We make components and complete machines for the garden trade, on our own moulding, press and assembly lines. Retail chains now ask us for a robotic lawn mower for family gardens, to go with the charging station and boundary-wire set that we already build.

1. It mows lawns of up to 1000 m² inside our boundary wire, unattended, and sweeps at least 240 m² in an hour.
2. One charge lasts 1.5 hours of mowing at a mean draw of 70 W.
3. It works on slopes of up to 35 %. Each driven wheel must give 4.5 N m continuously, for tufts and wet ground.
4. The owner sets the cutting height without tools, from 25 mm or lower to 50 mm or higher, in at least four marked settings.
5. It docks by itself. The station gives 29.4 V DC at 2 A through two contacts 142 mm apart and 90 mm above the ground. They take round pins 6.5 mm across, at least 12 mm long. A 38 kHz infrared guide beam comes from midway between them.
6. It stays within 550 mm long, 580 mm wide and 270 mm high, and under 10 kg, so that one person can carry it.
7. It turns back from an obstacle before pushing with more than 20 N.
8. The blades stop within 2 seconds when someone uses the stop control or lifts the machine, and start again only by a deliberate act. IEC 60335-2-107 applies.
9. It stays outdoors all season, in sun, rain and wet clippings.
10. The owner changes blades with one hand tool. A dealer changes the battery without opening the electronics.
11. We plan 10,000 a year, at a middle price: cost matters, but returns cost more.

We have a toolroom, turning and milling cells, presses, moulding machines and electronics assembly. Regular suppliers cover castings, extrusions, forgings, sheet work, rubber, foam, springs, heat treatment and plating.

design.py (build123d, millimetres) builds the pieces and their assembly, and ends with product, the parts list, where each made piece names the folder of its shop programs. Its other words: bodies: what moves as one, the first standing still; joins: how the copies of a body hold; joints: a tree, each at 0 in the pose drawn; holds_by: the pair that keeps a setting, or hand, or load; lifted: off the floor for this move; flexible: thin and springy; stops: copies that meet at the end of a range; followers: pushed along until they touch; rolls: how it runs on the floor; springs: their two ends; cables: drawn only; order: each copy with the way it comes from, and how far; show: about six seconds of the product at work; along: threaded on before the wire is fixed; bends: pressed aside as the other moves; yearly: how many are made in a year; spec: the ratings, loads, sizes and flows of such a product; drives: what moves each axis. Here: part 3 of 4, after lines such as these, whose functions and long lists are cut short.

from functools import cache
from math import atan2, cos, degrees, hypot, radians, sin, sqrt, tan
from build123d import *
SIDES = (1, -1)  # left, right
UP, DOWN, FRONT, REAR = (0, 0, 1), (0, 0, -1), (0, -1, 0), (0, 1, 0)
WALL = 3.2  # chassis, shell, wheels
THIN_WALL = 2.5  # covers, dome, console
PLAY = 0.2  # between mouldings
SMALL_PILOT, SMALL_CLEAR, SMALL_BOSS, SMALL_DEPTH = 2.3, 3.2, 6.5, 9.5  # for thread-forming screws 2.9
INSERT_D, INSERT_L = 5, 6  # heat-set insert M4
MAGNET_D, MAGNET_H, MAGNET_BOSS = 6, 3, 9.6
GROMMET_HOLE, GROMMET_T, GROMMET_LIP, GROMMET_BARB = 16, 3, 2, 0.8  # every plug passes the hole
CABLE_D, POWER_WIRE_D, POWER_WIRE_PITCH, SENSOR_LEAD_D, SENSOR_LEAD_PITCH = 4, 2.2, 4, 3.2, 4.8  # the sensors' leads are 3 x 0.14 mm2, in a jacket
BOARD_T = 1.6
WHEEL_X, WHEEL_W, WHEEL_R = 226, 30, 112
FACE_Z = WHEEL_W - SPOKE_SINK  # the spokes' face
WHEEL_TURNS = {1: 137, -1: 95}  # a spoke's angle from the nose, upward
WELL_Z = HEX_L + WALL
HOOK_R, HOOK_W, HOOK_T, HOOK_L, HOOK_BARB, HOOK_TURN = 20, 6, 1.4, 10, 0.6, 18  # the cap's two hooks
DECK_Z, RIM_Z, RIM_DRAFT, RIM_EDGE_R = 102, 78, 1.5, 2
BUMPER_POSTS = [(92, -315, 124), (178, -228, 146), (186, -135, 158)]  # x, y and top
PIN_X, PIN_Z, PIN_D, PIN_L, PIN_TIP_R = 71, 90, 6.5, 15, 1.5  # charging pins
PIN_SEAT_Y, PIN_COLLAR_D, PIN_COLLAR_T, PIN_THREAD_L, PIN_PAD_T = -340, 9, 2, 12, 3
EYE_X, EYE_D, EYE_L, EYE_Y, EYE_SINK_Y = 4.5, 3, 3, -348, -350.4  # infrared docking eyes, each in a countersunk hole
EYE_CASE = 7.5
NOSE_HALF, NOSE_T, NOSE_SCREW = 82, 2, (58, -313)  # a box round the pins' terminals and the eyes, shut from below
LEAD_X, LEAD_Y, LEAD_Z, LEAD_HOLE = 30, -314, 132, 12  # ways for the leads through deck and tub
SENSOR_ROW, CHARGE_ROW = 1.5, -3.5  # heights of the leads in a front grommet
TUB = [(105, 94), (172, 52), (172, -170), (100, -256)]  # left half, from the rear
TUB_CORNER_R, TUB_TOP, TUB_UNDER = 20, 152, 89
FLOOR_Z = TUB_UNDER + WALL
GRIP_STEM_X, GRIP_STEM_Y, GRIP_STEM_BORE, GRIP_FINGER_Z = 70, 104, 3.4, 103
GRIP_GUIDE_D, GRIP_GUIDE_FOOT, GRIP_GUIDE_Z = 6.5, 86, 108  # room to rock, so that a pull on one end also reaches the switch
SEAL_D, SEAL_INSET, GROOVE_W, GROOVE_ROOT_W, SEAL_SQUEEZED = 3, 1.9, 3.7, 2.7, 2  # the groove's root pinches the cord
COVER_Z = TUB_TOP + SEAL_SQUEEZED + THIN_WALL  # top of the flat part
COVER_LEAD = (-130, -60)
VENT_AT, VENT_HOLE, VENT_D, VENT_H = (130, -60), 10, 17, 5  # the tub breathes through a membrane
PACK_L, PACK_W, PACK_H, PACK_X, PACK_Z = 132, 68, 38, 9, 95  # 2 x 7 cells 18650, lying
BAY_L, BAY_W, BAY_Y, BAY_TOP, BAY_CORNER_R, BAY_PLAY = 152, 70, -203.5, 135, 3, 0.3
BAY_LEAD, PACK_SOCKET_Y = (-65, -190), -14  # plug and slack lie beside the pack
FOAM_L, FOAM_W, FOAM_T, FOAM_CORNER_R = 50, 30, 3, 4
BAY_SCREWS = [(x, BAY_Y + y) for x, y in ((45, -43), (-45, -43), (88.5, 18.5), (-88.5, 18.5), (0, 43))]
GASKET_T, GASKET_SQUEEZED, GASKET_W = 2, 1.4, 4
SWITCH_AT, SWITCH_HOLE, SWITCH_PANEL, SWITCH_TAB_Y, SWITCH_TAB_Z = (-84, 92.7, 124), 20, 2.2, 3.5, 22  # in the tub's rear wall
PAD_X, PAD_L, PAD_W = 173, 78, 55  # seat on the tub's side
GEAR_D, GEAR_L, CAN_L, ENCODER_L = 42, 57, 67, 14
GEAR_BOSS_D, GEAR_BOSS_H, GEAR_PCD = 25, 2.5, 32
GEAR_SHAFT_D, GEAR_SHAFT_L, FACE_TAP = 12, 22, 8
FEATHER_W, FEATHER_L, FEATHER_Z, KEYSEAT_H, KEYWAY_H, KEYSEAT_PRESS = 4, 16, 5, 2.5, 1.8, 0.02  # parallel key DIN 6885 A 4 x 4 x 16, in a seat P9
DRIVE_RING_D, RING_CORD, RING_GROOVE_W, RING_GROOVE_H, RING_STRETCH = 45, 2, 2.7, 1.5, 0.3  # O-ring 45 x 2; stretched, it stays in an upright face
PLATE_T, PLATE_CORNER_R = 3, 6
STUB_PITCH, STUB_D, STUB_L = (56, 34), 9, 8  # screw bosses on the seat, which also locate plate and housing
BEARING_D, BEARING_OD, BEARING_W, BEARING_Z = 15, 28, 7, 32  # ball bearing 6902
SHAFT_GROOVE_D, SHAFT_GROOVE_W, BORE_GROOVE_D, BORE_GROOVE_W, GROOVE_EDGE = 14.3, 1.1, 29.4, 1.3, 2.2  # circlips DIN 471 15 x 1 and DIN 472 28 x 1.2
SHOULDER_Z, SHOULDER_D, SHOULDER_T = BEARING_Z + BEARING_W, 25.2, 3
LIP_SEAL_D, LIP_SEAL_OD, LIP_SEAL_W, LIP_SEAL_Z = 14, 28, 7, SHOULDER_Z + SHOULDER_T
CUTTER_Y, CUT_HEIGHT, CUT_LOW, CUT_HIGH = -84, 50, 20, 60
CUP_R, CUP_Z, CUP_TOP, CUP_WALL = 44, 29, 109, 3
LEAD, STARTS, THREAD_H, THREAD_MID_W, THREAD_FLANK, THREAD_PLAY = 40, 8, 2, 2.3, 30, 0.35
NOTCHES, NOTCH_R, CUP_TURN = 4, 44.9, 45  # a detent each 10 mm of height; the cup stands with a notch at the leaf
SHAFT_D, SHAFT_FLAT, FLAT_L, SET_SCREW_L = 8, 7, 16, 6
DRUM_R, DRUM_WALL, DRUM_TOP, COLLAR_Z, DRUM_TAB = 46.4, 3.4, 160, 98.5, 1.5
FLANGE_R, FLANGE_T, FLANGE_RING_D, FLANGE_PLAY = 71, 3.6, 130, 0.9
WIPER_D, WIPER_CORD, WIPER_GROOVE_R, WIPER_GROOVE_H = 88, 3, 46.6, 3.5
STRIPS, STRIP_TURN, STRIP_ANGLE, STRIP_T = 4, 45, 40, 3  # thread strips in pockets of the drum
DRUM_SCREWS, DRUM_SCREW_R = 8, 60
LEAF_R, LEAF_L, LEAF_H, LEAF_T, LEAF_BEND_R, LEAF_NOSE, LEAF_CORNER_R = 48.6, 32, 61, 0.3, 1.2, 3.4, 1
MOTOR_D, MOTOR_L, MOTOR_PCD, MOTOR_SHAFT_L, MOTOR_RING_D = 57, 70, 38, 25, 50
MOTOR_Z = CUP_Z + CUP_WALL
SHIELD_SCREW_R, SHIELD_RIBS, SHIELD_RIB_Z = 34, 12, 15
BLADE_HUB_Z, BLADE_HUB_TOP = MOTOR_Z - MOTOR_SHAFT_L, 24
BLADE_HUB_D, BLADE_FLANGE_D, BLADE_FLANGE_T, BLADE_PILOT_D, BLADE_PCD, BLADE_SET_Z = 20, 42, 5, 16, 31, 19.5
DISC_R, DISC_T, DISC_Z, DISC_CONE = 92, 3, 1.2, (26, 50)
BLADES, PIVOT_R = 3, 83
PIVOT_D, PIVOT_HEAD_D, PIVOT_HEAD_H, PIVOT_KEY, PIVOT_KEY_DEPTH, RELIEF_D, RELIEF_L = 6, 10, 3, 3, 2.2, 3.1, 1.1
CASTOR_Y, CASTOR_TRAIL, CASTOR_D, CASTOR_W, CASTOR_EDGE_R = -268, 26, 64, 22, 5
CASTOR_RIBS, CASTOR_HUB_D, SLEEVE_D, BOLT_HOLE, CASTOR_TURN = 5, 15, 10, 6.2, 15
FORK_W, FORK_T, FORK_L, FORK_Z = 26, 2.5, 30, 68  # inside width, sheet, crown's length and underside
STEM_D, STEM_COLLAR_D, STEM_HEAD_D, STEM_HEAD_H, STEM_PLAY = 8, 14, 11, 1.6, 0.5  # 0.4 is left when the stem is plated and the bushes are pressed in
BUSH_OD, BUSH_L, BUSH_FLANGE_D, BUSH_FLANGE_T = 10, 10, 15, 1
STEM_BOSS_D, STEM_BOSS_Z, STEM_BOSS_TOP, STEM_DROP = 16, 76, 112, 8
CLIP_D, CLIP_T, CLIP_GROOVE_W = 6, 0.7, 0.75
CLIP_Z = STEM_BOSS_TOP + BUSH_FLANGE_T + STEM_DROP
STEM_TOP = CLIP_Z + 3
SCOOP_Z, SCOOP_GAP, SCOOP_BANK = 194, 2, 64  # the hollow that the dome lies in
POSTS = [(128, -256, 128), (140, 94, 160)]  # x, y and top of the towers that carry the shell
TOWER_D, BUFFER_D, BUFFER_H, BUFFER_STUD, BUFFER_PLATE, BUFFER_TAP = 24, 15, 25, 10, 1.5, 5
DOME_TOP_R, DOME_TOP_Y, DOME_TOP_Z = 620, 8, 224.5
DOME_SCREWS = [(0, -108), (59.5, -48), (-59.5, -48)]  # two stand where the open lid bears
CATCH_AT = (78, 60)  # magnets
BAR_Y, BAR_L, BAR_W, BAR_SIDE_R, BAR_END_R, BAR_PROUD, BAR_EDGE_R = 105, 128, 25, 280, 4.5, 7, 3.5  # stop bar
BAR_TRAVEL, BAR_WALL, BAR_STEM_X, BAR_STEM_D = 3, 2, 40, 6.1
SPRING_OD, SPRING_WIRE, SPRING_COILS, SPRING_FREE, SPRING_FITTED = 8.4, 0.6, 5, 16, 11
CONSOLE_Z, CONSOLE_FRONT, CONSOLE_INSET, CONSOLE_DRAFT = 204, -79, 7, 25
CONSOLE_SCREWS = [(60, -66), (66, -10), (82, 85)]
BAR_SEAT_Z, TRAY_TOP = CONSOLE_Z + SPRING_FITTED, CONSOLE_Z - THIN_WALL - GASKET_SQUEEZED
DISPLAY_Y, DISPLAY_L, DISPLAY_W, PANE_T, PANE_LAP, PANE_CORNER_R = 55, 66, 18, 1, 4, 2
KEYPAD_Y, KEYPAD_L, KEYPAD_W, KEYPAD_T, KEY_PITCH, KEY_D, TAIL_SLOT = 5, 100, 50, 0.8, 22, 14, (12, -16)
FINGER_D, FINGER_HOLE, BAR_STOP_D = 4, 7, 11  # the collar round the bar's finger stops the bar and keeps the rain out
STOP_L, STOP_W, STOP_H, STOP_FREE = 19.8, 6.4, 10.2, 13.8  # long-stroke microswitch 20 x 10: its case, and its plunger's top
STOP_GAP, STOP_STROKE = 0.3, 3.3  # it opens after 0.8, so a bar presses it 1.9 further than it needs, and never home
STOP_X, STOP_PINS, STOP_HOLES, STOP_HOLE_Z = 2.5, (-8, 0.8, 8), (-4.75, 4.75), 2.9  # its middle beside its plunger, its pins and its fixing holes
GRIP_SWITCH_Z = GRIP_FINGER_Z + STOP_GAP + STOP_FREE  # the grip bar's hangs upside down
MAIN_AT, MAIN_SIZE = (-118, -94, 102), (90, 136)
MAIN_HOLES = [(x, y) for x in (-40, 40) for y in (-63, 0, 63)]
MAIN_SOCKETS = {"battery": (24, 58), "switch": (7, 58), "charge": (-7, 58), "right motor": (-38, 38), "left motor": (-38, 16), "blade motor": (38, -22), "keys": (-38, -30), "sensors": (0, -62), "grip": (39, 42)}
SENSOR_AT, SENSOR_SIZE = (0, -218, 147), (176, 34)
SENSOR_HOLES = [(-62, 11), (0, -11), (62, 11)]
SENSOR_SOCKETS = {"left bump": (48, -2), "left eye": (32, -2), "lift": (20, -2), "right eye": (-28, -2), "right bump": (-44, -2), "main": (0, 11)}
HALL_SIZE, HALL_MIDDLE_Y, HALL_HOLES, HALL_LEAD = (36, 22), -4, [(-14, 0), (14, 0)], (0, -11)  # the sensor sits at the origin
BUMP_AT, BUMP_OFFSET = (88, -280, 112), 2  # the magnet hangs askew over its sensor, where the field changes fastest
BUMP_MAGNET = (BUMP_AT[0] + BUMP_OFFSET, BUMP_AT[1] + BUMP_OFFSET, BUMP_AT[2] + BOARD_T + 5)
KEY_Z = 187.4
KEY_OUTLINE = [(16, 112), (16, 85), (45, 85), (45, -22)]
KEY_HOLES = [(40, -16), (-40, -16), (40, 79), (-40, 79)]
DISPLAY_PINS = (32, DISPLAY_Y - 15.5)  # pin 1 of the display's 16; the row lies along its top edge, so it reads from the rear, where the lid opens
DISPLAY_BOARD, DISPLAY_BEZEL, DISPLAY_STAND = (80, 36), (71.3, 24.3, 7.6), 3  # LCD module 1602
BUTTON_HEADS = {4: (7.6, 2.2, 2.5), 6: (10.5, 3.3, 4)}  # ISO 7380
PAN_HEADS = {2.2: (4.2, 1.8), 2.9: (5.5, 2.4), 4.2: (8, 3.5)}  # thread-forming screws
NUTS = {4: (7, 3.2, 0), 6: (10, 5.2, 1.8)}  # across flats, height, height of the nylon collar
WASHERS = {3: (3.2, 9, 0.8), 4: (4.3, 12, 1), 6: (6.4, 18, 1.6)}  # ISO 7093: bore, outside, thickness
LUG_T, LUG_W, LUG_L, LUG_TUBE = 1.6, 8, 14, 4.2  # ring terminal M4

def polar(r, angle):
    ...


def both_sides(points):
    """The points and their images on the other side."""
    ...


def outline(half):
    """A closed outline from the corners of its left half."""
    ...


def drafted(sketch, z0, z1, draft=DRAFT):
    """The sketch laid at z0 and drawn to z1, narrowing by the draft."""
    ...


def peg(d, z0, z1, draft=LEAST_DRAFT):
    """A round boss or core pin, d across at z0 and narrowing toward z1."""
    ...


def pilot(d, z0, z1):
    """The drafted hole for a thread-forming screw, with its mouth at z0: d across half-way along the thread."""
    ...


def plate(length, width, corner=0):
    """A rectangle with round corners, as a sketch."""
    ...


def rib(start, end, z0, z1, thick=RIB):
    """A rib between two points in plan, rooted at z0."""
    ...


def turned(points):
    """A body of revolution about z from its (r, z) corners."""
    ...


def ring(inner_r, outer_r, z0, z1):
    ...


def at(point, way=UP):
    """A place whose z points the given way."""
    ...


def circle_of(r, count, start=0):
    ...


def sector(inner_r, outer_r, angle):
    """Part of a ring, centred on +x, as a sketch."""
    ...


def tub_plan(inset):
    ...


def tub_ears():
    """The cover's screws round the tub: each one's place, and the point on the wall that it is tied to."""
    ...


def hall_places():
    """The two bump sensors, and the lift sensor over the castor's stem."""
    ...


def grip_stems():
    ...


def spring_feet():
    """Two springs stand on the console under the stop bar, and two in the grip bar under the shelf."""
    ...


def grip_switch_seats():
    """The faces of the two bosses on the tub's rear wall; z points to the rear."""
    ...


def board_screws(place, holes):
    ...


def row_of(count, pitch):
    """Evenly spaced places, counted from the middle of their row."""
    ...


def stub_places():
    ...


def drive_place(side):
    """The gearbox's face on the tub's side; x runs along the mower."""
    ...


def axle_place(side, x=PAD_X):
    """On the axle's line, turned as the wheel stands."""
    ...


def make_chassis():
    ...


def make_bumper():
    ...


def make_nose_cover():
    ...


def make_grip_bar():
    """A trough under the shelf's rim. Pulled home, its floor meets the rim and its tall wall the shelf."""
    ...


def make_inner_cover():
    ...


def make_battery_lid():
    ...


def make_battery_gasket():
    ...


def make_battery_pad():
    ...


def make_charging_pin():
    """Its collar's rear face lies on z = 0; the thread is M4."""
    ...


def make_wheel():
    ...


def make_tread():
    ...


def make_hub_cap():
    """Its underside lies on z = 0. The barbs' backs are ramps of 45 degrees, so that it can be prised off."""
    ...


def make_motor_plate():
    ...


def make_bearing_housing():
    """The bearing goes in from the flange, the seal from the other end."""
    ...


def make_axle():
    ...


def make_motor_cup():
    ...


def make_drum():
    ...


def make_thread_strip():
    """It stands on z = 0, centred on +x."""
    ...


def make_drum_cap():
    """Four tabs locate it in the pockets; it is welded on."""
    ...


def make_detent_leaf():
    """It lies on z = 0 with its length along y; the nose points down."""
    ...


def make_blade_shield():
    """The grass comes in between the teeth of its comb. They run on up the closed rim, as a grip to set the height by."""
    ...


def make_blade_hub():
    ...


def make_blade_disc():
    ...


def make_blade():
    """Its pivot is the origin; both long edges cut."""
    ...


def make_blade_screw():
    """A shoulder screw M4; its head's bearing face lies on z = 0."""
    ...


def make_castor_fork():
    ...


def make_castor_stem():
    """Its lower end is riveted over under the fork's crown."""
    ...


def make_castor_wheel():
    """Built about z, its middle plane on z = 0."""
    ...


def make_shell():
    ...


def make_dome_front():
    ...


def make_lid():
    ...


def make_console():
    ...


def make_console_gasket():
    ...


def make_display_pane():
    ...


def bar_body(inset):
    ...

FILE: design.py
def make_stop_bar():
    finger = KEY_Z + BOARD_T + STOP_FREE + STOP_GAP
    top = DOME_TOP_Z - (BAR_Y - DOME_TOP_Y) ** 2 / (2 * DOME_TOP_R) + BAR_PROUD - BAR_WALL - 0.6  # inside the wall
    with BuildPart() as bar:
        add(bar_body(0))
        with BuildPart(mode=Mode.SUBTRACT):
            add(bar_body(BAR_WALL))
            add(rib((-BAR_L / 2, BAR_Y), (BAR_L / 2, BAR_Y), DOME_TOP_Z, BAR_SEAT_Z, 1.5), mode=Mode.SUBTRACT)
            add([rib((x, BAR_Y - BAR_W), (x, BAR_Y + BAR_W), DOME_TOP_Z, BAR_SEAT_Z, 1.5) for x in (-BAR_STEM_X, 0, BAR_STEM_X)], mode=Mode.SUBTRACT)
        add(Pos(0, BAR_Y) * peg(FINGER_D, top + 1.5, finger))
        with Locations(*both_sides([(BAR_STEM_X, BAR_Y)])):
            add(peg(BAR_STEM_D, top, SCOOP_Z))
            add(pilot(SMALL_PILOT, SCOOP_Z, SCOOP_Z + SMALL_DEPTH), mode=Mode.SUBTRACT)
    return bar.part


def make_stop_spring():
    return ring(SPRING_OD / 2 - SPRING_WIRE, SPRING_OD / 2, 0, SPRING_FITTED)


# ---------------------------------------------------------------- Circuit boards

def box_corners(size, y=0):
    return outline([(size[0] / 2, y - size[1] / 2), (size[0] / 2, y + size[1] / 2)])


def bare_board(corners, holes):
    with BuildPart() as board:
        with BuildSketch():
            Polygon(*corners, align=None)
            with Locations(*holes):
                Circle(SMALL_CLEAR / 2, mode=Mode.SUBTRACT)
        extrude(amount=BOARD_T)
    return board.part


def make_main_board():
    return bare_board(box_corners(MAIN_SIZE), MAIN_HOLES)


def make_sensor_board():
    return bare_board(box_corners(SENSOR_SIZE), SENSOR_HOLES)


def make_hall_board():
    return bare_board(box_corners(HALL_SIZE, HALL_MIDDLE_Y), HALL_HOLES)


def make_bump_board():
    return bare_board(box_corners(HALL_SIZE, HALL_MIDDLE_Y), HALL_HOLES)


def make_key_board():
    return bare_board(outline(KEY_OUTLINE)[::-1], KEY_HOLES)


# ---------------------------------------------------------------- Bought parts
# Their outer sizes and mounting faces only, with seals and foam in their free shape

def hexagon(af, z0, z1):
    with BuildSketch() as section:
        RegularPolygon(af / 2, 6, major_radius=False)
    return drafted(section.sketch, z0, z1, 0)


def make_button_screw(d, length):
    head, high, key = BUTTON_HEADS[d]
    with BuildPart() as screw:
        add(turned([(0, -length), (0.39 * d, -length), (d / 2, 0.11 * d - length), (d / 2, 0), (head / 2, 0), (head / 2, 0.15 * high), (0.42 * head, 0.55 * high), (0.22 * head, high), (0, high)]))
        add(hexagon(key, high, 0.3 * high), mode=Mode.SUBTRACT)
    return screw.part


def make_tapping_screw(d, length):
    head, high = PAN_HEADS[d]
    with BuildPart() as screw:
        add(turned([(0, -length), (0.1 * d, -length), (d / 2, 0.8 * d - length), (d / 2, 0), (head / 2, 0), (head / 2, 0.58 * high), (0.33 * head, high), (0, high)]))
        add([Rot(0, 0, a) * drafted(plate(0.5 * head, 0.12 * head), high, 0.4 * high, 0) for a in (0, 90)], mode=Mode.SUBTRACT)
    return screw.part


def make_set_screw():
    with BuildPart() as screw:
        add(turned([(0, -SET_SCREW_L), (1.9, -SET_SCREW_L), (2.5, 0.6 - SET_SCREW_L), (2.5, 0), (0, 0)]))
        add(hexagon(2.5, 0, -2.3), mode=Mode.SUBTRACT)
    return screw.part


def make_nut(d):
    af, high, collar = NUTS[d]
    with BuildPart() as nut:
        add(hexagon(af, 0, high))
        if collar:
            add(peg(af - 0.6, high, high + collar, 20))
        add(peg(d, 0, high + collar, 0), mode=Mode.SUBTRACT)
    return nut.part


def make_washer(d):
    bore, outside, thick = WASHERS[d]
    return ring(bore / 2, outside / 2, 0, thick)


def make_insert():
    return ring(2, INSERT_D / 2, -INSERT_L, 0)

def make_magnet(d, high):
    with BuildPart() as magnet:
        add(peg(d, 0, high, 0))
        chamfer(magnet.edges().filter_by(GeomType.CIRCLE), 0.15)
    return magnet.part


def make_o_ring(bore, cord):
    with BuildPart() as o_ring:
        Torus((bore + cord) / 2, cord / 2)
    return o_ring.part


def make_cord_seal():
    path = tub_plan(SEAL_INSET).face().outer_wire()
    with BuildPart() as seal:
        with BuildSketch(Plane(path @ 0, z_dir=path % 0)):
            Circle(SEAL_D / 2)
        sweep(path=path)
    return seal.part


def make_e_clip():
    """DIN 6799; its mouth opens toward +x."""
    with BuildPart() as clip:
        add(ring(CLIP_D / 2, CLIP_D, 0, CLIP_T))
        with BuildSketch():
            Polygon((0, -2.6), (2, -2.6), (7, -3.5), (7, 3.5), (2, 2.6), (0, 2.6), align=None)
        extrude(amount=CLIP_T, mode=Mode.SUBTRACT)
    return clip.part


def make_bearing_inner_ring():
    return ring(BEARING_D / 2, 9.6, 0, BEARING_W)


def make_bearing_outer_ring():
    return ring(9.9, BEARING_OD / 2, 0, BEARING_W)


def make_shaft_circlip():
    """DIN 471 15 x 1; it thins toward its lugs."""
    r = SHAFT_GROOVE_D / 2
    with BuildPart() as clip:
        with BuildSketch():
            with Locations((0, 0.4)):
                Circle(r + 1.8)
            with Locations((0, -r - 1)):
                Rectangle(10, 5.2)
            Circle(r + 3.6, mode=Mode.INTERSECT)
            Circle(r, mode=Mode.SUBTRACT)
            Rectangle(3.3, 2 * r, align=(Align.CENTER, Align.MAX), mode=Mode.SUBTRACT)
            with Locations(*both_sides([(3.3, -r - 1.2)])):
                Circle(0.85, mode=Mode.SUBTRACT)
        extrude(amount=1)
    return clip.part


def make_bore_circlip():
    """DIN 472 28 x 1.2; it thins toward its lugs."""
    r = BORE_GROOVE_D / 2
    with BuildPart() as clip:
        with BuildSketch():
            Circle(r)
            with Locations((0, -0.6)):
                Circle(r - 2.3, mode=Mode.SUBTRACT)
            with Locations(Rot(0, 0, -90)):
                add(sector(r - 4.8, r - 1, 66))
            Rectangle(5.4, 2 * r, align=(Align.CENTER, Align.MAX), mode=Mode.SUBTRACT)
            with Locations(*both_sides([(4.7, 3.8 - r)])):
                Circle(1, mode=Mode.SUBTRACT)
        extrude(amount=1.2)
    return clip.part


def feather(width):
    """The key, or its seat, as it lies in the gear shaft."""
    with BuildPart() as key:
        with BuildSketch(Plane((GEAR_SHAFT_D / 2 - KEYSEAT_H, 0, FEATHER_Z + FEATHER_L / 2), x_dir=UP, z_dir=(1, 0, 0))):
            SlotOverall(FEATHER_L, width)
        extrude(amount=FEATHER_W)
    return key.part


def make_shaft_key():
    return feather(FEATHER_W)


def make_lip_seal():
    """The air side lies on z = 0, with the dust lip; the main lip points to +z."""
    r, case = LIP_SEAL_D / 2, LIP_SEAL_OD / 2
    lips = [(r + 2.1, 2), (r + 2.4, 6.4), (r + 1.6, 6.6), (r, 5), (r + 1.4, 2), (r + 1.4, 1.3), (r, 0.7), (r, 0.3), (r + 1.5, 0)]
    return turned([(case - 0.3, 0), (case, 0.7), (case, LIP_SEAL_W - 0.7), (case - 0.3, LIP_SEAL_W), (case - 1.4, LIP_SEAL_W), (case - 1.4, 2), *lips])


def make_bush():
    """The flange's underside lies on z = 0."""
    r, outside, foot = STEM_D / 2, BUSH_OD / 2, BUSH_FLANGE_T - BUSH_L
    return turned([(r, foot), (outside - 0.4, foot), (outside, foot + 0.8), (outside, 0), (BUSH_FLANGE_D / 2, 0), (BUSH_FLANGE_D / 2, BUSH_FLANGE_T), (r + 0.3, BUSH_FLANGE_T), (r, BUSH_FLANGE_T - 0.3)])


def make_sleeve():
    return ring(BOLT_HOLE / 2, SLEEVE_D / 2, -FORK_W / 2, FORK_W / 2)


def make_grommet(*rows):
    """Finished leads are laid into it through slits, which close. Its flange lies on z = 0; the tapered nose is pushed through the panel.
    rows: for each the height, and the count, diameter and pitch of its leads."""
    with BuildPart() as grommet:
        add(peg(GROMMET_HOLE + 2 * GROMMET_LIP, 0, GROMMET_LIP, 0))
        fillet(grommet.edges().group_by(Axis.Z)[-1], 0.8)
        add([peg(GROMMET_HOLE, 0, -GROMMET_T, 0), peg(GROMMET_HOLE + 2 * GROMMET_BARB, -GROMMET_T, -GROMMET_T - GROMMET_LIP, 35)])
        add([Pos(x, y) * peg(d, GROMMET_LIP, -GROMMET_T - GROMMET_LIP, 0) for y, count, d, pitch in rows for x in row_of(count, pitch)], mode=Mode.SUBTRACT)
    return grommet.part


def make_ring_terminal():
    """The palm lies on z = 0; the wire leaves along +x."""
    with BuildPart() as lug:
        with BuildSketch():
            Circle(LUG_W / 2)
            Polygon((0, -LUG_W / 2), (4, -LUG_W / 2), (8, -1.5), (8, 1.5), (4, LUG_W / 2), (0, LUG_W / 2), align=None)
            Circle(2.15, mode=Mode.SUBTRACT)
        extrude(amount=LUG_T)
        add(at((LUG_L, 0, LUG_TUBE / 2), (-1, 0, 0)) * (peg(LUG_TUBE, 0, LUG_L / 2, 0) - peg(2.6, 0, LUG_L / 2 - 1.2, 0)))
    return lug.part


def make_eye():
    """The front of its potted case lies on z = 0."""
    with BuildPart() as eye:
        add(peg(EYE_D, 0, EYE_L, 0))
        fillet(eye.edges().group_by(Axis.Z)[-1], EYE_D / 2 - 0.3)
        add(drafted(plate(EYE_CASE, EYE_CASE, 1), 0, -EYE_CASE, 0))
    return eye.part


def make_vent():
    """Its cap lies on z = 0 and hides membrane and seal; four sprung legs catch under the panel."""
    r = VENT_HOLE / 2 - 0.05
    with BuildPart() as vent:
        add(peg(VENT_D, 0, VENT_H, 0))
        fillet(vent.edges().group_by(Axis.Z)[-1], 1.5)
        add(turned([(r - 0.9, 0), (r, 0), (r, -THIN_WALL), (r + 0.45, -THIN_WALL), (r - 0.3, -THIN_WALL - 3), (r - 0.9, -THIN_WALL - 3)]))
        add([Rot(0, 0, a) * drafted(plate(VENT_D, 2), -0.5, -THIN_WALL - 3, 0) for a in (0, 90)], mode=Mode.SUBTRACT)
    return vent.part


def motor_face(d, length, pcd, shaft_d):
    """A round case behind z = 0, with its centring boss and four holes M4."""
    with BuildPart() as case:
        add(peg(d, 0, -length, 0))
        chamfer(case.edges().filter_by(GeomType.CIRCLE), 0.5)
        add(peg(GEAR_BOSS_D, 0, GEAR_BOSS_H, 0))
        add([Pos(p) * peg(4, 0, -FACE_TAP, 0) for p in circle_of(pcd / 2, 4, 45)], mode=Mode.SUBTRACT)
        add(peg(shaft_d + 0.2, GEAR_BOSS_H, -FACE_TAP, 0), mode=Mode.SUBTRACT)
    return case.part


def make_gearbox():
    with BuildPart() as gearbox:
        add(motor_face(GEAR_D, GEAR_L, GEAR_PCD, GEAR_SHAFT_D))
        add([ring(GEAR_D / 2 - 0.4, GEAR_D, z, z + 0.5) for z in (-FACE_TAP - 1, 2 - GEAR_L)], mode=Mode.SUBTRACT)
    return gearbox.part


def make_gear_motor():
    """The motor behind the gearbox, with the encoder's cap and a six-way socket."""
    end = -GEAR_L - CAN_L
    with BuildPart() as motor:
        add(peg(GEAR_D - 0.2, -GEAR_L, end, 0))
        fillet(motor.edges().group_by(Axis.Z)[0], 1.2)
        add(peg(GEAR_D - 4, end, end - ENCODER_L, 0))
        add(drafted(plate(15, 5), end - ENCODER_L, end - ENCODER_L - 4.5, 0))
        add(drafted(plate(13, 3.6), end - ENCODER_L - 1, end - ENCODER_L - 4.5, 0), mode=Mode.SUBTRACT)
    return motor.part


def make_gear_shaft():
    with BuildPart() as shaft:
        add(peg(GEAR_SHAFT_D, -FACE_TAP, GEAR_SHAFT_L, 0))
        chamfer(shaft.edges().group_by(Axis.Z)[-1], 0.5)
        add(feather(FEATHER_W - KEYSEAT_PRESS), mode=Mode.SUBTRACT)
    return shaft.part


def make_blade_motor():
    """Its lead leaves by a boss on the rear cap."""
    with BuildPart() as motor:
        add(motor_face(MOTOR_D, MOTOR_L, MOTOR_PCD, SHAFT_D))
        add([ring(MOTOR_D / 2 - 0.4, MOTOR_D, z, z + 0.5) for z in (-FACE_TAP - 4, 16 - MOTOR_L)], mode=Mode.SUBTRACT)
        add(peg(14, -MOTOR_L, -MOTOR_L - 7, 8))
    return motor.part


def make_blade_shaft():
    with BuildPart() as shaft:
        add(peg(SHAFT_D, -FACE_TAP, MOTOR_SHAFT_L, 0))
        chamfer(shaft.edges().group_by(Axis.Z)[-1], 0.4)
        add(Pos(SHAFT_FLAT, 0) * drafted(plate(SHAFT_D, SHAFT_D), MOTOR_SHAFT_L, MOTOR_SHAFT_L - FLAT_L, 0), mode=Mode.SUBTRACT)
        add(peg(4, MOTOR_SHAFT_L, MOTOR_SHAFT_L - 12, 0), mode=Mode.SUBTRACT)
    return shaft.part


def make_battery():
    """It lies on z = 0, with a three-pole socket on one end."""
    with BuildPart() as pack:
        with BuildSketch(Plane.XZ):
            with Locations((0, PACK_H / 2)):
                RectangleRounded(PACK_L, PACK_H, 9.5)
        extrude(amount=PACK_W / 2, both=True)
        fillet(pack.faces().filter_by(Axis.Y).edges(), 1.5)
        with Locations(Plane((BAY_LEAD[0] - PACK_X, PACK_SOCKET_Y, PACK_H / 2), x_dir=(1, 0, 0), z_dir=FRONT)):
            add(Pos(1, 0) * drafted(plate(15, 8), 0, 12, 0))
            add(drafted(plate(11, 5), 0, 1.5, 0), mode=Mode.SUBTRACT)
    return pack.part


def make_switch_body():
    """The panel's front lies on z = 0; two sprung wings grip the hole's rear edge."""
    r = SWITCH_HOLE / 2 - 0.15
    with BuildPart() as body:
        add(peg(SWITCH_HOLE + 3, 0, 2, 0))
        fillet(body.edges().group_by(Axis.Z)[-1], 1)
        add(peg(2 * r, 0, -14, 0))
        with BuildSketch(Plane.XZ):
            for s in SIDES:
                Polygon(*[(s * x, z) for x, z in [(r - 1, -13), (r - 0.2, -13), (r + 0.9, -SWITCH_PANEL - 0.7), (r, -SWITCH_PANEL), (r - 1, -SWITCH_PANEL)]][::s], align=None)
        extrude(amount=2, both=True)
        Sphere(8.5, mode=Mode.SUBTRACT)
        add([Pos(0, s * SWITCH_TAB_Y) * drafted(plate(4.8, 0.8), -14, -SWITCH_TAB_Z, 0) for s in SIDES])
    return body.part


def make_switch_rocker():
    with BuildPart() as rocker:
        Sphere(8.3)
        split(bisect_by=Plane.XY.offset(-4))
        with BuildSketch(Plane.YZ):
            Polygon((-10, 1.8), (0, 1.8), (10, 5.4), (10, 10), (-10, 10), align=None)
        extrude(amount=10, both=True, mode=Mode.SUBTRACT)
    return rocker.part


def make_stop_switch():
    """It stands on z = 0, with the plunger's guide on the z axis."""
    with BuildPart() as case:
        add(Pos(STOP_X, 0) * drafted(plate(STOP_L, STOP_W), 0, STOP_H, 0))
        add(peg(2.1, STOP_H, STOP_H - STOP_STROKE - 1.4, 0), mode=Mode.SUBTRACT)
        add([at((STOP_X + x, 0, STOP_HOLE_Z), REAR) * peg(2.35, -STOP_W, STOP_W, 0) for x in STOP_HOLES], mode=Mode.SUBTRACT)
    return case.part


def make_stop_plunger():
    with BuildPart() as plunger:
        add(peg(2, STOP_H - 1.2, STOP_FREE, 0))
        fillet(plunger.edges().group_by(Axis.Z)[-1], 0.4)
    return plunger.part


def make_display():
    """It stands on its row of pins, whose foot lies on z = 0."""
    front = DISPLAY_STAND + BOARD_T
    with BuildPart() as display:
        add(drafted(plate(*DISPLAY_BOARD), DISPLAY_STAND, front, 0))
        add(drafted(plate(*DISPLAY_BEZEL[:2]), front, front + DISPLAY_BEZEL[2], 0))
        add(drafted(plate(DISPLAY_L - 1.5, DISPLAY_W - 2), front + DISPLAY_BEZEL[2], front + DISPLAY_BEZEL[2] - 0.5, 0), mode=Mode.SUBTRACT)
        add(Pos(DISPLAY_PINS[0] - 7.5 * 2.54, DISPLAY_PINS[1] - DISPLAY_Y) * drafted(plate(16 * 2.54, 2.54), 0, DISPLAY_STAND, 0))
    return display.part


def make_keypad():
    with BuildPart() as keypad:
        add(drafted(plate(KEYPAD_L, KEYPAD_W, 4), 0, KEYPAD_T, 0))
        with GridLocations(KEY_PITCH, KEY_PITCH, 4, 2):
            add(peg(KEY_D, KEYPAD_T, KEYPAD_T + 0.4, 60))
    return keypad.part


def make_buffer_foot():
    """A steel plate with a closed bush M4, bonded into the rubber."""
    return turned([(2, 0), (BUFFER_D / 2 - 0.3, 0), (BUFFER_D / 2 - 0.3, BUFFER_PLATE), (3.1, BUFFER_PLATE), (3.1, BUFFER_TAP + 1), (0, BUFFER_TAP + 1), (0, BUFFER_TAP), (2, BUFFER_TAP)])


def make_buffer_rubber():
    top = BUFFER_H - BUFFER_PLATE
    return turned([(3.1, BUFFER_PLATE), (BUFFER_D / 2, BUFFER_PLATE), (BUFFER_D / 2, top), (0, top), (0, BUFFER_TAP + 1), (3.1, BUFFER_TAP + 1)])


def make_buffer_head():
    under, tip = BUFFER_H - BUFFER_PLATE, BUFFER_H + BUFFER_STUD
    return turned([(0, under), (BUFFER_D / 2 - 0.3, under), (BUFFER_D / 2 - 0.3, BUFFER_H), (2, BUFFER_H), (2, tip - 0.5), (1.5, tip), (0, tip)])


# ---------------------------------------------------------------- Assembly

if __name__ == "__main__":
    over = Rot(180, 0, 0)  # for what goes in from below
    ahead = Rot(90, 0, 0)  # for what points to the nose
    cutter = Pos(0, CUTTER_Y, CUT_HEIGHT)
    cup = cutter * Rot(0, 0, CUP_TURN)
    castor = Pos(0, CASTOR_Y) * Rot(0, 0, CASTOR_TURN)
    castor_axle = castor * at((0, CASTOR_TRAIL, CASTOR_D / 2), (1, 0, 0))
    drives, axles, wheels = [drive_place(s) for s in SIDES], [axle_place(s) for s in SIDES], [axle_place(s, WHEEL_X) for s in SIDES]
    pivots = [cutter * Rot(0, 0, 360 * k / BLADES) * Pos(PIVOT_R, 0) for k in range(BLADES)]
    towers = [Pos(p) for p in both_sides(POSTS)]
    bar_stems = [Pos(p) for p in both_sides([(BAR_STEM_X, BAR_Y)])]
    grip_guides = [Pos(p) for p in grip_stems()]
    grip_switch = Pos(0, GRIP_STEM_Y, GRIP_SWITCH_Z) * over
    main_switch = Plane(SWITCH_AT, x_dir=(1, 0, 0), z_dir=REAR).location
    pin_seats = [Plane((s * PIN_X, PIN_SEAT_Y + PIN_PAD_T, PIN_Z), x_dir=(-s, 0, 0), z_dir=REAR).location for s in SIDES]
    board_places = board_screws(MAIN_AT, MAIN_HOLES) + board_screws(SENSOR_AT, SENSOR_HOLES) + [p for place in hall_places() for p in board_screws(place, HALL_HOLES)]

    wheel, tread, hub_cap, axle, motor_plate, bearing_housing = make_wheel(), make_tread(), make_hub_cap(), make_axle(), make_motor_plate(), make_bearing_housing()
    gearbox, gear_motor, gear_shaft, lip_seal = make_gearbox(), make_gear_motor(), make_gear_shaft(), make_lip_seal()
    inner_ring, outer_ring, drive_ring = make_bearing_inner_ring(), make_bearing_outer_ring(), make_o_ring(DRIVE_RING_D, RING_CORD)
    shaft_key, shaft_circlip, bore_circlip, stop_switch, stop_plunger = make_shaft_key(), make_shaft_circlip(), make_bore_circlip(), make_stop_switch(), make_stop_plunger()
    thread_strip, blade, blade_screw, charging_pin, bump_board, stop_spring = make_thread_strip(), make_blade(), make_blade_screw(), make_charging_pin(), make_bump_board(), make_stop_spring()
    buffer_foot, buffer_rubber, buffer_head = make_buffer_foot(), make_buffer_rubber(), make_buffer_head()
    bush, ring_terminal, eye, insert, small_nut, magnet = make_bush(), make_ring_terminal(), make_eye(), make_insert(), make_nut(4), make_magnet(MAGNET_D, MAGNET_H)
    left_grommet, right_grommet = [make_grommet((SENSOR_ROW, count, SENSOR_LEAD_D, SENSOR_LEAD_PITCH), (CHARGE_ROW, 1, POWER_WIRE_D, 0)) for count in (3, 2)]
    switch_screw, small_screw, short_screw, long_screw = make_tapping_screw(2.2, 13), make_tapping_screw(2.9, 9.5), make_tapping_screw(4.2, 13), make_tapping_screw(4.2, 16)
    m4x8, m4x10, m6x16 = make_button_screw(4, 8), make_button_screw(4, 10), make_button_screw(6, 16)
    m3_washer, m4_washer, m6_washer = make_washer(3), make_washer(4), make_washer(6)

    assembly = Compound(children=[
        Location() * make_chassis(),  # Chassis-1
        Pos(0, 0, TUB_TOP + SEAL_SQUEEZED / 2) * make_cord_seal(),  # Cover seal-1
        Location() * make_inner_cover(),  # Inner cover-1
        *[Pos(*ear, COVER_Z) * long_screw for ear, _ in tub_ears()],  # Cover screw
        Pos(*COVER_LEAD, COVER_Z) * make_grommet((0, 1, CABLE_D, 0)),  # Cover grommet-1
        Pos(*VENT_AT, COVER_Z) * make_vent(),  # Vent-1
        Pos(*BAY_LEAD, BAY_TOP + WALL) * make_grommet((0, 3, POWER_WIRE_D, POWER_WIRE_PITCH)),  # Bay grommet-1
        Pos(LEAD_X, TUB[-1][1] + 0.4, LEAD_Z) * ahead * left_grommet,  # Left grommet-1
        Pos(-LEAD_X, TUB[-1][1] + 0.4, LEAD_Z) * ahead * right_grommet,  # Right grommet-1
        at((LEAD_X, TUB[0][1] - 0.4, LEAD_Z), REAR) * make_grommet((0, 1, SENSOR_LEAD_D, 0)),  # Rear grommet-1
        main_switch * make_switch_body(),  # Main switch-1
        main_switch * make_switch_rocker(),  # Main switch rocker-1
        Location() * make_grip_bar(),  # Grip bar-1
        *[place * Pos(0, 0, GRIP_GUIDE_Z) * m3_washer for place in grip_guides],  # Grip washer
        *[place * Pos(0, 0, GRIP_GUIDE_Z + WASHERS[3][2]) * small_screw for place in grip_guides],  # Grip screw
        grip_switch * stop_switch,  # Grip switch-1
        grip_switch * stop_plunger,  # Grip switch plunger-1
        *[seat * Pos(0, 0, STOP_W) * switch_screw for seat in grip_switch_seats()],  # Switch screw

        Location() * make_bumper(),  # Bumper-1
        *[Pos(x, y, top - THIN_WALL) * over * small_screw for x, y, top in both_sides(BUMPER_POSTS)],  # Bumper screw
        *[at((s * PIN_X, PIN_SEAT_Y, PIN_Z), FRONT) * charging_pin for s in SIDES],  # Charging pin
        *[place * small_nut for place in pin_seats],  # Pin nut
        *[place * Pos(0, 0, NUTS[4][1]) * ring_terminal for place in pin_seats],  # Ring terminal
        *[place * Pos(0, 0, NUTS[4][1] + LUG_T) * small_nut for place in pin_seats],  # Terminal nut
        *[Pos(s * EYE_X, EYE_Y, PIN_Z) * ahead * eye for s in SIDES],  # Docking eye
        Pos(0, 0, RIM_Z) * make_nose_cover(),  # Nose cover-1
        *[Pos(*p, RIM_Z) * over * small_screw for p in both_sides([NOSE_SCREW])],  # Nose screw

        Pos(PACK_X, BAY_Y, PACK_Z) * make_battery(),  # Battery-1
        Pos(PACK_X, BAY_Y, BAY_TOP - FOAM_T) * make_battery_pad(),  # Battery pad-1
        Pos(0, BAY_Y, TUB_UNDER - GASKET_SQUEEZED) * make_battery_gasket(),  # Battery gasket-1
        Location() * make_battery_lid(),  # Battery lid-1
        *[Pos(*p, TUB_UNDER - GASKET_SQUEEZED - THIN_WALL) * over * short_screw for p in BAY_SCREWS],  # Battery lid screw
        Pos(MAIN_AT) * make_main_board(),  # Main board-1
        Pos(SENSOR_AT) * make_sensor_board(),  # Sensor board-1
        *[Pos(p) * bump_board for p in hall_places()[:-1]],  # Bump board
        Pos(hall_places()[-1]) * make_hall_board(),  # Hall board-1
        *[Pos(x, y, z + BOARD_T) * small_screw for x, y, z in board_places],  # Board screw

        *[place * Pos(0, 0, -RING_GROOVE_H / 2) * drive_ring for place in drives],  # Drive O-ring
        *[place * gearbox for place in drives],  # Gearbox
        *[place * gear_motor for place in drives],  # Wheel motor
        *[place * gear_shaft for place in axles],  # Gear shaft
        *[place * motor_plate for place in drives],  # Motor plate
        *[place * Pos(*p, PLATE_T) * m4x10 for place in drives for p in circle_of(GEAR_PCD / 2, 4, 45)],  # Gearbox screw
        *[place * shaft_key for place in axles],  # Shaft key
        *[place * axle for place in axles],  # Axle
        *[place * Pos(0, 0, PLATE_T + RING_GROOVE_H / 2) * drive_ring for place in drives],  # Housing O-ring
        *[place * bearing_housing for place in drives],  # Bearing housing
        *[place * Pos(0, 0, BEARING_Z) * inner_ring for place in drives],  # Bearing inner ring
        *[place * Pos(0, 0, BEARING_Z) * outer_ring for place in drives],  # Bearing outer ring
        *[place * Pos(0, 0, BEARING_Z) * over * bore_circlip for place in drives],  # Bore circlip
        *[place * Pos(0, 0, SHOULDER_Z) * shaft_circlip for place in axles],  # Shaft circlip
        *[place * Pos(0, 0, LIP_SEAL_Z + LIP_SEAL_W) * over * lip_seal for place in drives],  # Shaft seal
        *[place * Pos(*p, STUB_L + WALL) * short_screw for place in drives for p in stub_places()],  # Housing screw
        *[place * wheel for place in wheels],  # Wheel
        *[place * tread for place in wheels],  # Tread
        *[place * Pos(0, 0, WELL_Z) * m6_washer for place in wheels],  # Wheel washer
        *[place * Pos(0, 0, WELL_Z + WASHERS[6][2]) * m6x16 for place in wheels],  # Wheel screw
        *[place * Pos(0, 0, FACE_Z) * Rot(0, 0, HOOK_TURN) * hub_cap for place in wheels],  # Hub cap

        Pos(0, CUTTER_Y) * make_drum(),  # Height drum-1
        Pos(0, CUTTER_Y, FLOOR_Z - RING_GROOVE_H / 2) * make_o_ring(FLANGE_RING_D, RING_CORD),  # Flange O-ring-1
        Pos(0, CUTTER_Y, FLOOR_Z + WIPER_GROOVE_H / 2) * make_o_ring(WIPER_D, WIPER_CORD),  # Wiper O-ring-1
        *[Pos(x, CUTTER_Y + y, TUB_UNDER) * over * short_screw for x, y in circle_of(DRUM_SCREW_R, DRUM_SCREWS)],  # Drum screw
        *[Pos(0, CUTTER_Y, COLLAR_Z) * Rot(0, 0, STRIP_TURN + 360 * k / STRIPS) * thread_strip for k in range(STRIPS)],  # Thread strip
        Pos(LEAF_R + LEAF_T / 2, CUTTER_Y, COLLAR_Z + LEAF_H / 2) * Rot(0, 90, 0) * make_detent_leaf(),  # Detent leaf-1
        Pos(0, CUTTER_Y, DRUM_TOP) * make_drum_cap(),  # Drum cap-1
        cup * make_motor_cup(),  # Motor cup-1
        cutter * Pos(0, 0, MOTOR_Z - RING_GROOVE_H / 2) * make_o_ring(MOTOR_RING_D, RING_CORD),  # Motor O-ring-1
        cup * Pos(0, 0, MOTOR_Z) * over * make_blade_motor(),  # Blade motor-1
        cutter * Pos(0, 0, MOTOR_Z) * over * make_blade_shaft(),  # Blade motor shaft-1
        *[cup * Pos(*p, CUP_Z) * over * m4x8 for p in circle_of(MOTOR_PCD / 2, 4, 45)],  # Blade motor screw
        cup * make_blade_shield(),  # Blade shield-1
        *[cup * Pos(*p, CUP_Z - THIN_WALL) * over * short_screw for p in circle_of(SHIELD_SCREW_R, 4)],  # Shield screw
        cutter * make_blade_hub(),  # Blade hub-1
        cutter * at((SHAFT_FLAT - SHAFT_D / 2 + SET_SCREW_L, 0, BLADE_SET_Z), (1, 0, 0)) * make_set_screw(),  # Hub set screw-1
        cutter * Pos(0, 0, BLADE_HUB_Z) * over * m4_washer,  # Hub washer-1
        cutter * Pos(0, 0, BLADE_HUB_Z - WASHERS[4][2]) * over * m4x10,  # Hub screw-1
        cutter * make_blade_disc(),  # Blade disc-1
        *[cutter * Pos(*p, BLADE_HUB_Z) * over * m4x8 for p in circle_of(BLADE_PCD / 2, BLADES, 60)],  # Disc screw
        *[place * Pos(0, 0, DISC_Z) * over * insert for place in pivots],  # Disc insert
        *[place * blade for place in pivots],  # Blade
        *[place * over * blade_screw for place in pivots],  # Blade screw

        Pos(0, CASTOR_Y, STEM_BOSS_Z) * over * bush,  # Castor bush-1
        Pos(0, CASTOR_Y, STEM_BOSS_TOP) * bush,  # Castor bush-2
        castor * make_castor_fork(),  # Castor fork-1
        castor * make_castor_stem(),  # Castor stem-1
        Pos(0, CASTOR_Y, CLIP_Z) * Rot(0, 0, 90) * make_e_clip(),  # Stem clip-1
        Pos(0, CASTOR_Y, STEM_TOP) * magnet,  # Lift magnet-1
        castor_axle * make_castor_wheel(),  # Castor wheel-1
        castor_axle * make_sleeve(),  # Castor sleeve-1
        castor_axle * over * Pos(0, 0, FORK_W / 2 + FORK_T) * make_button_screw(6, 40),  # Castor bolt-1
        castor_axle * Pos(0, 0, FORK_W / 2 + FORK_T) * make_nut(6),  # Castor nut-1

        Location() * make_shell(),  # Shell-1
        *[place * Pos(0, 0, BUFFER_H) * over * insert for place in towers],  # Shell insert
        *[place * buffer_foot for place in towers],  # Buffer foot
        *[place * buffer_rubber for place in towers],  # Buffer rubber
        *[place * buffer_head for place in towers],  # Buffer head
        *[place * Pos(0, 0, -THIN_WALL) * over * m4_washer for place in towers],  # Buffer washer
        *[place * Pos(0, 0, -THIN_WALL - WASHERS[4][2]) * over * m4x8 for place in towers],  # Buffer screw
        *[Pos(p) * magnet for p in both_sides([BUMP_MAGNET])],  # Bump magnet
        Location() * make_dome_front(),  # Dome front-1
        *[Pos(*p, SCOOP_Z - WALL) * over * small_screw for p in DOME_SCREWS],  # Dome screw
        Location() * make_lid(),  # Lid-1
        *[Pos(*p, CONSOLE_Z + PLAY) * magnet for p in both_sides([CATCH_AT])],  # Lid magnet
        Location() * make_console(),  # Console-1
        Pos(0, 0, CONSOLE_Z - THIN_WALL - GASKET_T) * make_console_gasket(),  # Console gasket-1
        *[Pos(*p, SCOOP_Z - WALL) * over * small_screw for p in both_sides(CONSOLE_SCREWS)],  # Console screw
        *[Pos(*p, CONSOLE_Z - MAGNET_H) * magnet for p in both_sides([CATCH_AT])],  # Catch magnet
        Pos(0, DISPLAY_Y, CONSOLE_Z - PANE_T) * make_display_pane(),  # Display pane-1
        Pos(0, KEYPAD_Y, CONSOLE_Z) * make_keypad(),  # Keypad-1
        Pos(0, 0, KEY_Z) * make_key_board(),  # Key board-1
        *[Pos(*p, KEY_Z) * over * small_screw for p in KEY_HOLES],  # Key board screw
        Pos(0, DISPLAY_Y, KEY_Z + BOARD_T) * make_display(),  # Display-1
        Pos(0, BAR_Y, KEY_Z + BOARD_T) * stop_switch,  # Stop switch-1
        Pos(0, BAR_Y, KEY_Z + BOARD_T) * stop_plunger,  # Stop switch plunger-1
        Location() * make_stop_bar(),  # Stop bar-1
        *[Pos(foot) * stop_spring for foot in spring_feet()],  # Stop spring
        *[place * Pos(0, 0, SCOOP_Z) * over * m3_washer for place in bar_stems],  # Bar washer
        *[place * Pos(0, 0, SCOOP_Z - WASHERS[3][2]) * over * small_screw for place in bar_stems],  # Bar screw
    ])


# ---------------------------------------------------------------- Product

LEFT, RIGHT = (1, 0, 0), (-1, 0, 0)
BLACK, CHARCOAL, SLATE, SMOKE = "#17181b plastic", "#2c3038 plastic", "#454d5e plastic", "#20252b plastic"
WHEEL_RPM, WHEEL_TORQUE, BLADE_RPM, BLADE_TORQUE = 28, 4.5, 3000, 0.18  # 0.35 m/s over the lawn
GEAR_MOTOR = f"planetary gear motor {GEAR_D} mm, 24 V, 169:1, {WHEEL_RPM} rpm, {WHEEL_TORQUE} N m, 1.2 A, keyed shaft {GEAR_SHAFT_D} mm, encoder"
BLADE_MOTOR = f"brushless motor {MOTOR_D} mm, 24 V, 55 W, {BLADE_RPM} rpm, {BLADE_TORQUE} N m, Hall sensors, winding thermistor, sealed ball bearings"
BUFFER = "rubber buffer mount 15 x 25 M4, stud 10 mm and tapped hole"
GROMMET = f"slit push-in grommet with tapered nose for a {GROMMET_HOLE} mm hole, {GROMMET_T} mm panel"
MAIN_SWITCH = "sealed rocker switch IP65 for a 20 mm hole, on-off, 10 A 30 V dc"
MICROSWITCH = f"sealed long-stroke microswitch IP67, 20 x 10, opens at 0.8 of {STOP_STROKE} mm, 3 A 30 V dc"
STOP_SWITCH, GRIP_SWITCH = f"{MICROSWITCH}, board pins", f"{MICROSWITCH}, potted lead"

def copies(name, count, first=1):
    return [f"{name}-{k}" for k in range(first, first + count)]


def made(folder, material, finish, **more):
    return {"folder": folder, "material": material, "finish": finish, **more}


def bought(names, what, **more):
    return {name: {"bought": what, **more} for name in names.split(", ")}


def thread(male, d, start, end):
    return {"male": male, "d": d, "pitch": {4: 0.7, 5: 0.8, 6: 1}[d], "from": start, "to": end}


def face_threads(pcd):
    return [thread(False, 4, (x, y, 0), (x, y, -FACE_TAP)) for x, y in circle_of(pcd / 2, 4, 45)]


def put(names, way, travel, **more):
    return {"put": [names] if isinstance(names, str) else names, "from": way, "travel": travel, **more}


def group(name, first, *steps):
    return {"group": name, "steps": [{"put": [first] if isinstance(first, str) else first}, *steps]}


def wheel_copies(k):
    names = ("Wheel", "Tread", "Hub cap", "Wheel screw", "Wheel washer", "Axle", "Gear shaft", "Shaft key", "Shaft circlip", "Bearing inner ring")
    return [f"{name}-{k}" for name in names]


def drive_steps(k, side):
    """The housing is built up on the bench. Its bearing is pressed in by the outer ring, and the axle then against a sleeve under
    the inner ring; the seal comes last. The whole slides onto the keyed shaft by hand."""
    out, inward = (side, 0, 0), (-side, 0, 0)
    ahead, up = polar(1, WHEEL_TURNS[side])
    return [
        put(f"Drive O-ring-{k}", out, 15),
        group(f"drive {k}", [f"Gearbox-{k}", f"Wheel motor-{k}", f"Gear shaft-{k}"],
              put(f"Motor plate-{k}", out, 30), put(copies("Gearbox screw", 4, 4 * k - 3), out, 15), put(f"Shaft key-{k}", (0, -ahead, up), 4)),
        put(f"@drive {k}", out, 160),
        group(f"housing {k}", f"Bearing housing-{k}", put([f"Bearing inner ring-{k}", f"Bearing outer ring-{k}"], inward, 45), put(f"Bore circlip-{k}", inward, 35),
              put(f"Axle-{k}", inward, 75), put(f"Shaft circlip-{k}", out, 35), put(f"Shaft seal-{k}", out, 35), put(f"Housing O-ring-{k}", inward, 10)),
        put(f"@housing {k}", out, 30),
        put(copies("Housing screw", 4, 4 * k - 3), out, 20),
    ]


def wheel_steps(k, side):
    out = (side, 0, 0)
    return [group(f"wheel {k}", f"Wheel-{k}", put(f"Tread-{k}", (-side, 0, 0), 35)), put(f"@wheel {k}", out, 25),
            put(f"Wheel washer-{k}", out, 15), put(f"Wheel screw-{k}", out, 25), put(f"Hub cap-{k}", out, 20)]


def socket(place, sockets, name, high=7):
    """Where a plug's lead enters its socket on a board."""
    return place[0] + sockets[name][0], place[1] + sockets[name][1], place[2] + BOARD_T + high


def cable(d, finish, start, leave, between, end, arrive, body="frame"):
    return {"d": d, "finish": finish, "through": [[body, start, leave], *[["frame", p] for p in between], ["frame", end, arrive]]}


def wires(colours, start, leave, between, end, d=POWER_WIRE_D, pitch=POWER_WIRE_PITCH):
    """Single wires side by side."""
    beside = lambda p, x: (p[0] + x, *p[1:])
    return [cable(d, f"{colour} plastic", beside(start, x), leave, [beside(p, x) for p in between], beside(end, x), DOWN) for colour, x in zip(colours, row_of(len(colours), pitch))]


def through_front(x, row):
    """Through one of the two front grommets."""
    return [(x, TUB[-1][1] + y, LEAD_Z + row) for y in (-10, -4, -1, 2, 4)]


def through_deck(side, x, y):
    return [(side * (LEAD_X + x), LEAD_Y + y, DECK_Z + z) for z in (-5, 2)]


def charge_lead(side):
    """It rises in a bow, which lets the bumper float. Inside, both run to the right between the front wall and the battery bay."""
    low, x = 122 - 2 * side, side * LEAD_X
    turn = [(x - 2.5, -247.3, 128.2), (x - 8, -245.8, 127), (x - 28, -246.5, low)] + [(-40, -246.5, low)] * (side > 0)
    way = [(side * 47, -329.5, 88.5), (side * 37, -320, 88.5), *through_deck(side, 2, 1.5), (side * 32, -309, 115), (side * 31, -297, 124.5), (x, -281, 128), *through_front(x, CHARGE_ROW), *turn,
           (-86, -244, low), (-106, -215, low + 2), (-127, -170, low + 5), (-128, -100, low + 6), (-125 + 2 * side, -56, low + 7)]
    x, y, z = socket(MAIN_AT, MAIN_SOCKETS, "charge", 13)
    start = (side * (PIN_X - LUG_L), PIN_SEAT_Y + PIN_PAD_T + NUTS[4][1] + LUG_TUBE / 2, PIN_Z)
    return cable(POWER_WIRE_D, "red plastic" if side < 0 else "black plastic", start, (-side, 0, 0), way, (x + 2 * side, y, z), DOWN)


def sensor_lead(name, start, leave, outside):
    """A three-core lead through its hole in a front grommet, and up over the edge of the sensor board."""
    end = socket(SENSOR_AT, SENSOR_SOCKETS, name)
    side = 1 if end[0] > 0 else -1
    row = sorted((other for other, (x, _) in SENSOR_SOCKETS.items() if side * x > 0), key=SENSOR_SOCKETS.get)
    x = side * LEAD_X + row_of(len(row), SENSOR_LEAD_PITCH)[row.index(name)]
    inside = [(x + share * (end[0] - x), y, z) for share, y, z in ((0, -247, 135), (0.05, -243.3, 140.5), (0.3, -241.6, 149), (0.6, -239.2, 158.5), (0.85, -231.5, 164.8), (0.98, -223, 162.7))]
    return cable(SENSOR_LEAD_D, "grey plastic", start, leave, [*outside, (x, -274, 134), *through_front(x, SENSOR_ROW), *inside], end, DOWN)


def eye_lead(side, name):
    way = [(side * 7, -333, 89), (side * 17, -325, 87.5), (side * 25, -318.5, 90), *through_deck(side, -2, -1.5), (side * 28, -313, 118), (side * 28.5, -302, 130), (side * 29, -287, 134)]
    return sensor_lead(name, (side * EYE_X, EYE_Y + EYE_CASE, PIN_Z), REAR, way)


def hall_lead(place, name, way):
    """It is soldered to its board, under the varnish."""
    return sensor_lead(name, socket(place, {"lead": HALL_LEAD}, "lead", 0), UP, way)


def bump_lead(side, name):
    return hall_lead((side * BUMP_AT[0], *BUMP_AT[1:]), name, [(side * 86, -292, 123), (side * 76, -293, 130), (side * 52, -291, 133), (side * 38, -283, 134)])


def grip_lead():
    through = [(LEAD_X, TUB[0][1] + y, LEAD_Z) for y in (4, 1, -2, -6)]
    way = [(5, 106, 125), (12, 110, 131), (22, 110, 132), (28.5, 104, 132), *through, (27, 77, 133), (10, 60, 137), (-35, 38, 143), (-60, 5, 146.5), (-70, -22, 147), (-77, -42, 139), (-79, -51, 124)]
    return cable(SENSOR_LEAD_D, "grey plastic", (STOP_X, GRIP_STEM_Y, GRIP_SWITCH_Z), UP, way, socket(MAIN_AT, MAIN_SOCKETS, "grip"), DOWN)


def battery_lead():
    """The loop beside the pack lets it be taken out before it is unplugged."""
    x, y = BAY_LEAD
    way = [(x, y - 16, 112), (x, y - 7, 101), (x, y + 9, 100), (x, y + 13, 112), (x, y + 2, 123), *[(x, y, BAY_TOP + z) for z in (-3, 1.5, 6)], (-70, -181, 151), (-88, -150, 141), (-95, -100, 131), (-94, -54, 130)]
    return wires(("red", "black", "white"), (x, BAY_Y + PACK_SOCKET_Y, PACK_Z + PACK_H / 2), REAR, way, socket(MAIN_AT, MAIN_SOCKETS, "battery", 9))


def switch_lead(side):
    x, y, z = socket(MAIN_AT, MAIN_SOCKETS, "switch", 9)
    way = [(-88 + side, 58, 126 + 3 * side), (-103 + 2 * side, 40, 137), (-113 + 2 * side, 15, 145), (-113 + 2 * side, -12, 145.5), (-112 + 2 * side, -30, 136)]
    return cable(POWER_WIRE_D, "red plastic", (SWITCH_AT[0], SWITCH_AT[1] - SWITCH_TAB_Z, SWITCH_AT[2] + side * SWITCH_TAB_Y), FRONT, way, (x + 2 * side, y, z), DOWN)


def blade_lead():
    """It lies in a clockwise loop over the motor, which unwinds as the cup is screwed down."""
    loop = [polar(17, 212), polar(26, 188), *[polar(31, angle) for angle in range(150, -91, -40)]]
    way = [(x, CUTTER_Y + y, 156 + 1.3 * k) for k, (x, y) in enumerate(loop)] + [(-25, -116, 171), (-48, -116, 172), (-70, -116, 165), (-80, -116, 143)]
    out = Vector(polar(-1, CUP_TURN))
    return cable(5, "black plastic", tuple(out * 6 + (0, CUTTER_Y, CUT_HEIGHT + MOTOR_Z + MOTOR_L + 4)), tuple(out), way, socket(MAIN_AT, MAIN_SOCKETS, "blade motor"), DOWN, "carriage")


MOTOR_END = PAD_X - GEAR_L - CAN_L - ENCODER_L - 4.5
TRAIL_X, TRAIL_Y = polar(CASTOR_TRAIL, 90 + CASTOR_TURN)
CASTOR_OUT, CASTOR_IN = (*polar(1, CASTOR_TURN), 0), (*polar(-1, CASTOR_TURN), 0)
CUTTER_AXIS = (0, CUTTER_Y, CUT_HEIGHT)
HEIGHT_RANGE = [360 * (height - CUT_HEIGHT) / LEAD for height in (CUT_LOW, CUT_HIGH)]

product = {
    "name": "Robotic lawn mower",
    "yearly": 10000,
    "pieces": {
        "Chassis": made("chassis", "ASA", CHARCOAL),
        "Bumper": made("bumper", "ASA", CHARCOAL),
        "Nose cover": made("nose_cover", "ABS", BLACK),
        "Grip bar": made("grip_bar", "ASA", CHARCOAL),
        "Inner cover": made("inner_cover", "ABS", BLACK),
        "Battery lid": made("battery_lid", "ABS", BLACK),
        "Battery gasket": made("battery_gasket", "foam", "black foam"),
        "Battery pad": made("battery_pad", "foam", "dark grey foam"),
        "Charging pin": made("charging_pin", "brass C260", "nickel", threads=[thread(True, 4, (0, 0, -1), (0, 0, -PIN_THREAD_L))]),
        "Wheel": made("wheel", "PP-GF30", BLACK),
        "Tread": made("tread", "TPE", "black rubber"),
        "Hub cap": made("hub_cap", "PP", BLACK),
        "Axle": made("axle", "stainless steel 303", "stainless steel"),
        "Motor plate": made("motor_plate", "steel DC01", "zinc steel"),
        "Bearing housing": made("bearing_housing", "PA6-GF30", BLACK),
        "Height drum": made("drum", "PA6-GF30", BLACK),
        "Thread strip": made("thread_strip", "acetal (POM)", "white plastic"),
        "Detent leaf": made("detent_leaf", "stainless spring steel 301", "stainless steel", flexible=True),
        "Drum cap": made("drum_cap", "PA6-GF30", BLACK),
        "Motor cup": made("motor_cup", "PA6-GF30", BLACK),
        "Blade shield": made("blade_shield", "PP", BLACK),
        "Blade hub": made("blade_hub", "aluminium 6061-T6", "aluminium"),
        "Blade disc": made("blade_disc", "PA6-GF30", BLACK),
        "Blade": made("blade", "stainless steel 420", "stainless steel"),
        "Blade screw": made("blade_screw", "bolt steel 23MnB4", "zinc steel", threads=[thread(True, 4, (0, 0, -DISC_Z - RELIEF_L), (0, 0, -DISC_Z - INSERT_L))]),
        "Castor fork": made("castor_fork", "steel DC01", "zinc steel"),
        "Castor stem": made("castor_stem", "cold-heading steel C10C", "zinc steel", set=True),
        "Castor wheel": made("castor_wheel", "PP", BLACK),
        "Shell": made("shell", "ASA", SLATE),
        "Dome front": made("dome_front", "PC", SMOKE),
        "Lid": made("lid", "PC", SMOKE),
        "Console": made("console", "ABS", "#6d6a62 plastic"),
        "Console gasket": made("console_gasket", "foam", "black foam"),
        "Display pane": made("display_pane", "PC", "clear"),
        "Stop bar": made("stop_bar", "ASA", "#e5383b plastic"),
        "Stop spring": made("stop_spring", "stainless steel 304", "stainless steel"),
        "Main board": made("main_board", "FR4", "green"),
        "Sensor board": made("sensor_board", "FR4", "green"),
        "Hall board": made("hall_board", "FR4", "green"),
        "Bump board": made("bump_board", "FR4", "green"),
        "Key board": made("key_board", "FR4", "green"),

        **bought("Gearbox", GEAR_MOTOR, material="steel and zinc", finish="steel", grams=420, threads=face_threads(GEAR_PCD)),
        **bought("Wheel motor", GEAR_MOTOR, material="zinc steel", finish="grey zinc steel", grams=352),
        **bought("Gear shaft", GEAR_MOTOR, material="steel C45", finish="steel", grams=25),
        **bought("Shaft key", f"parallel key DIN 6885 A {FEATHER_W} x {FEATHER_W} x {FEATHER_L}", material="steel C45", finish="steel", grams=1.9),
        **bought("Blade motor", BLADE_MOTOR, material="steel and aluminium", finish="black paint", grams=820, threads=face_threads(MOTOR_PCD)),
        **bought("Blade motor shaft", BLADE_MOTOR, material="stainless steel 420", finish="steel", grams=11, threads=[thread(False, 4, (0, 0, MOTOR_SHAFT_L), (0, 0, MOTOR_SHAFT_L - 12))]),
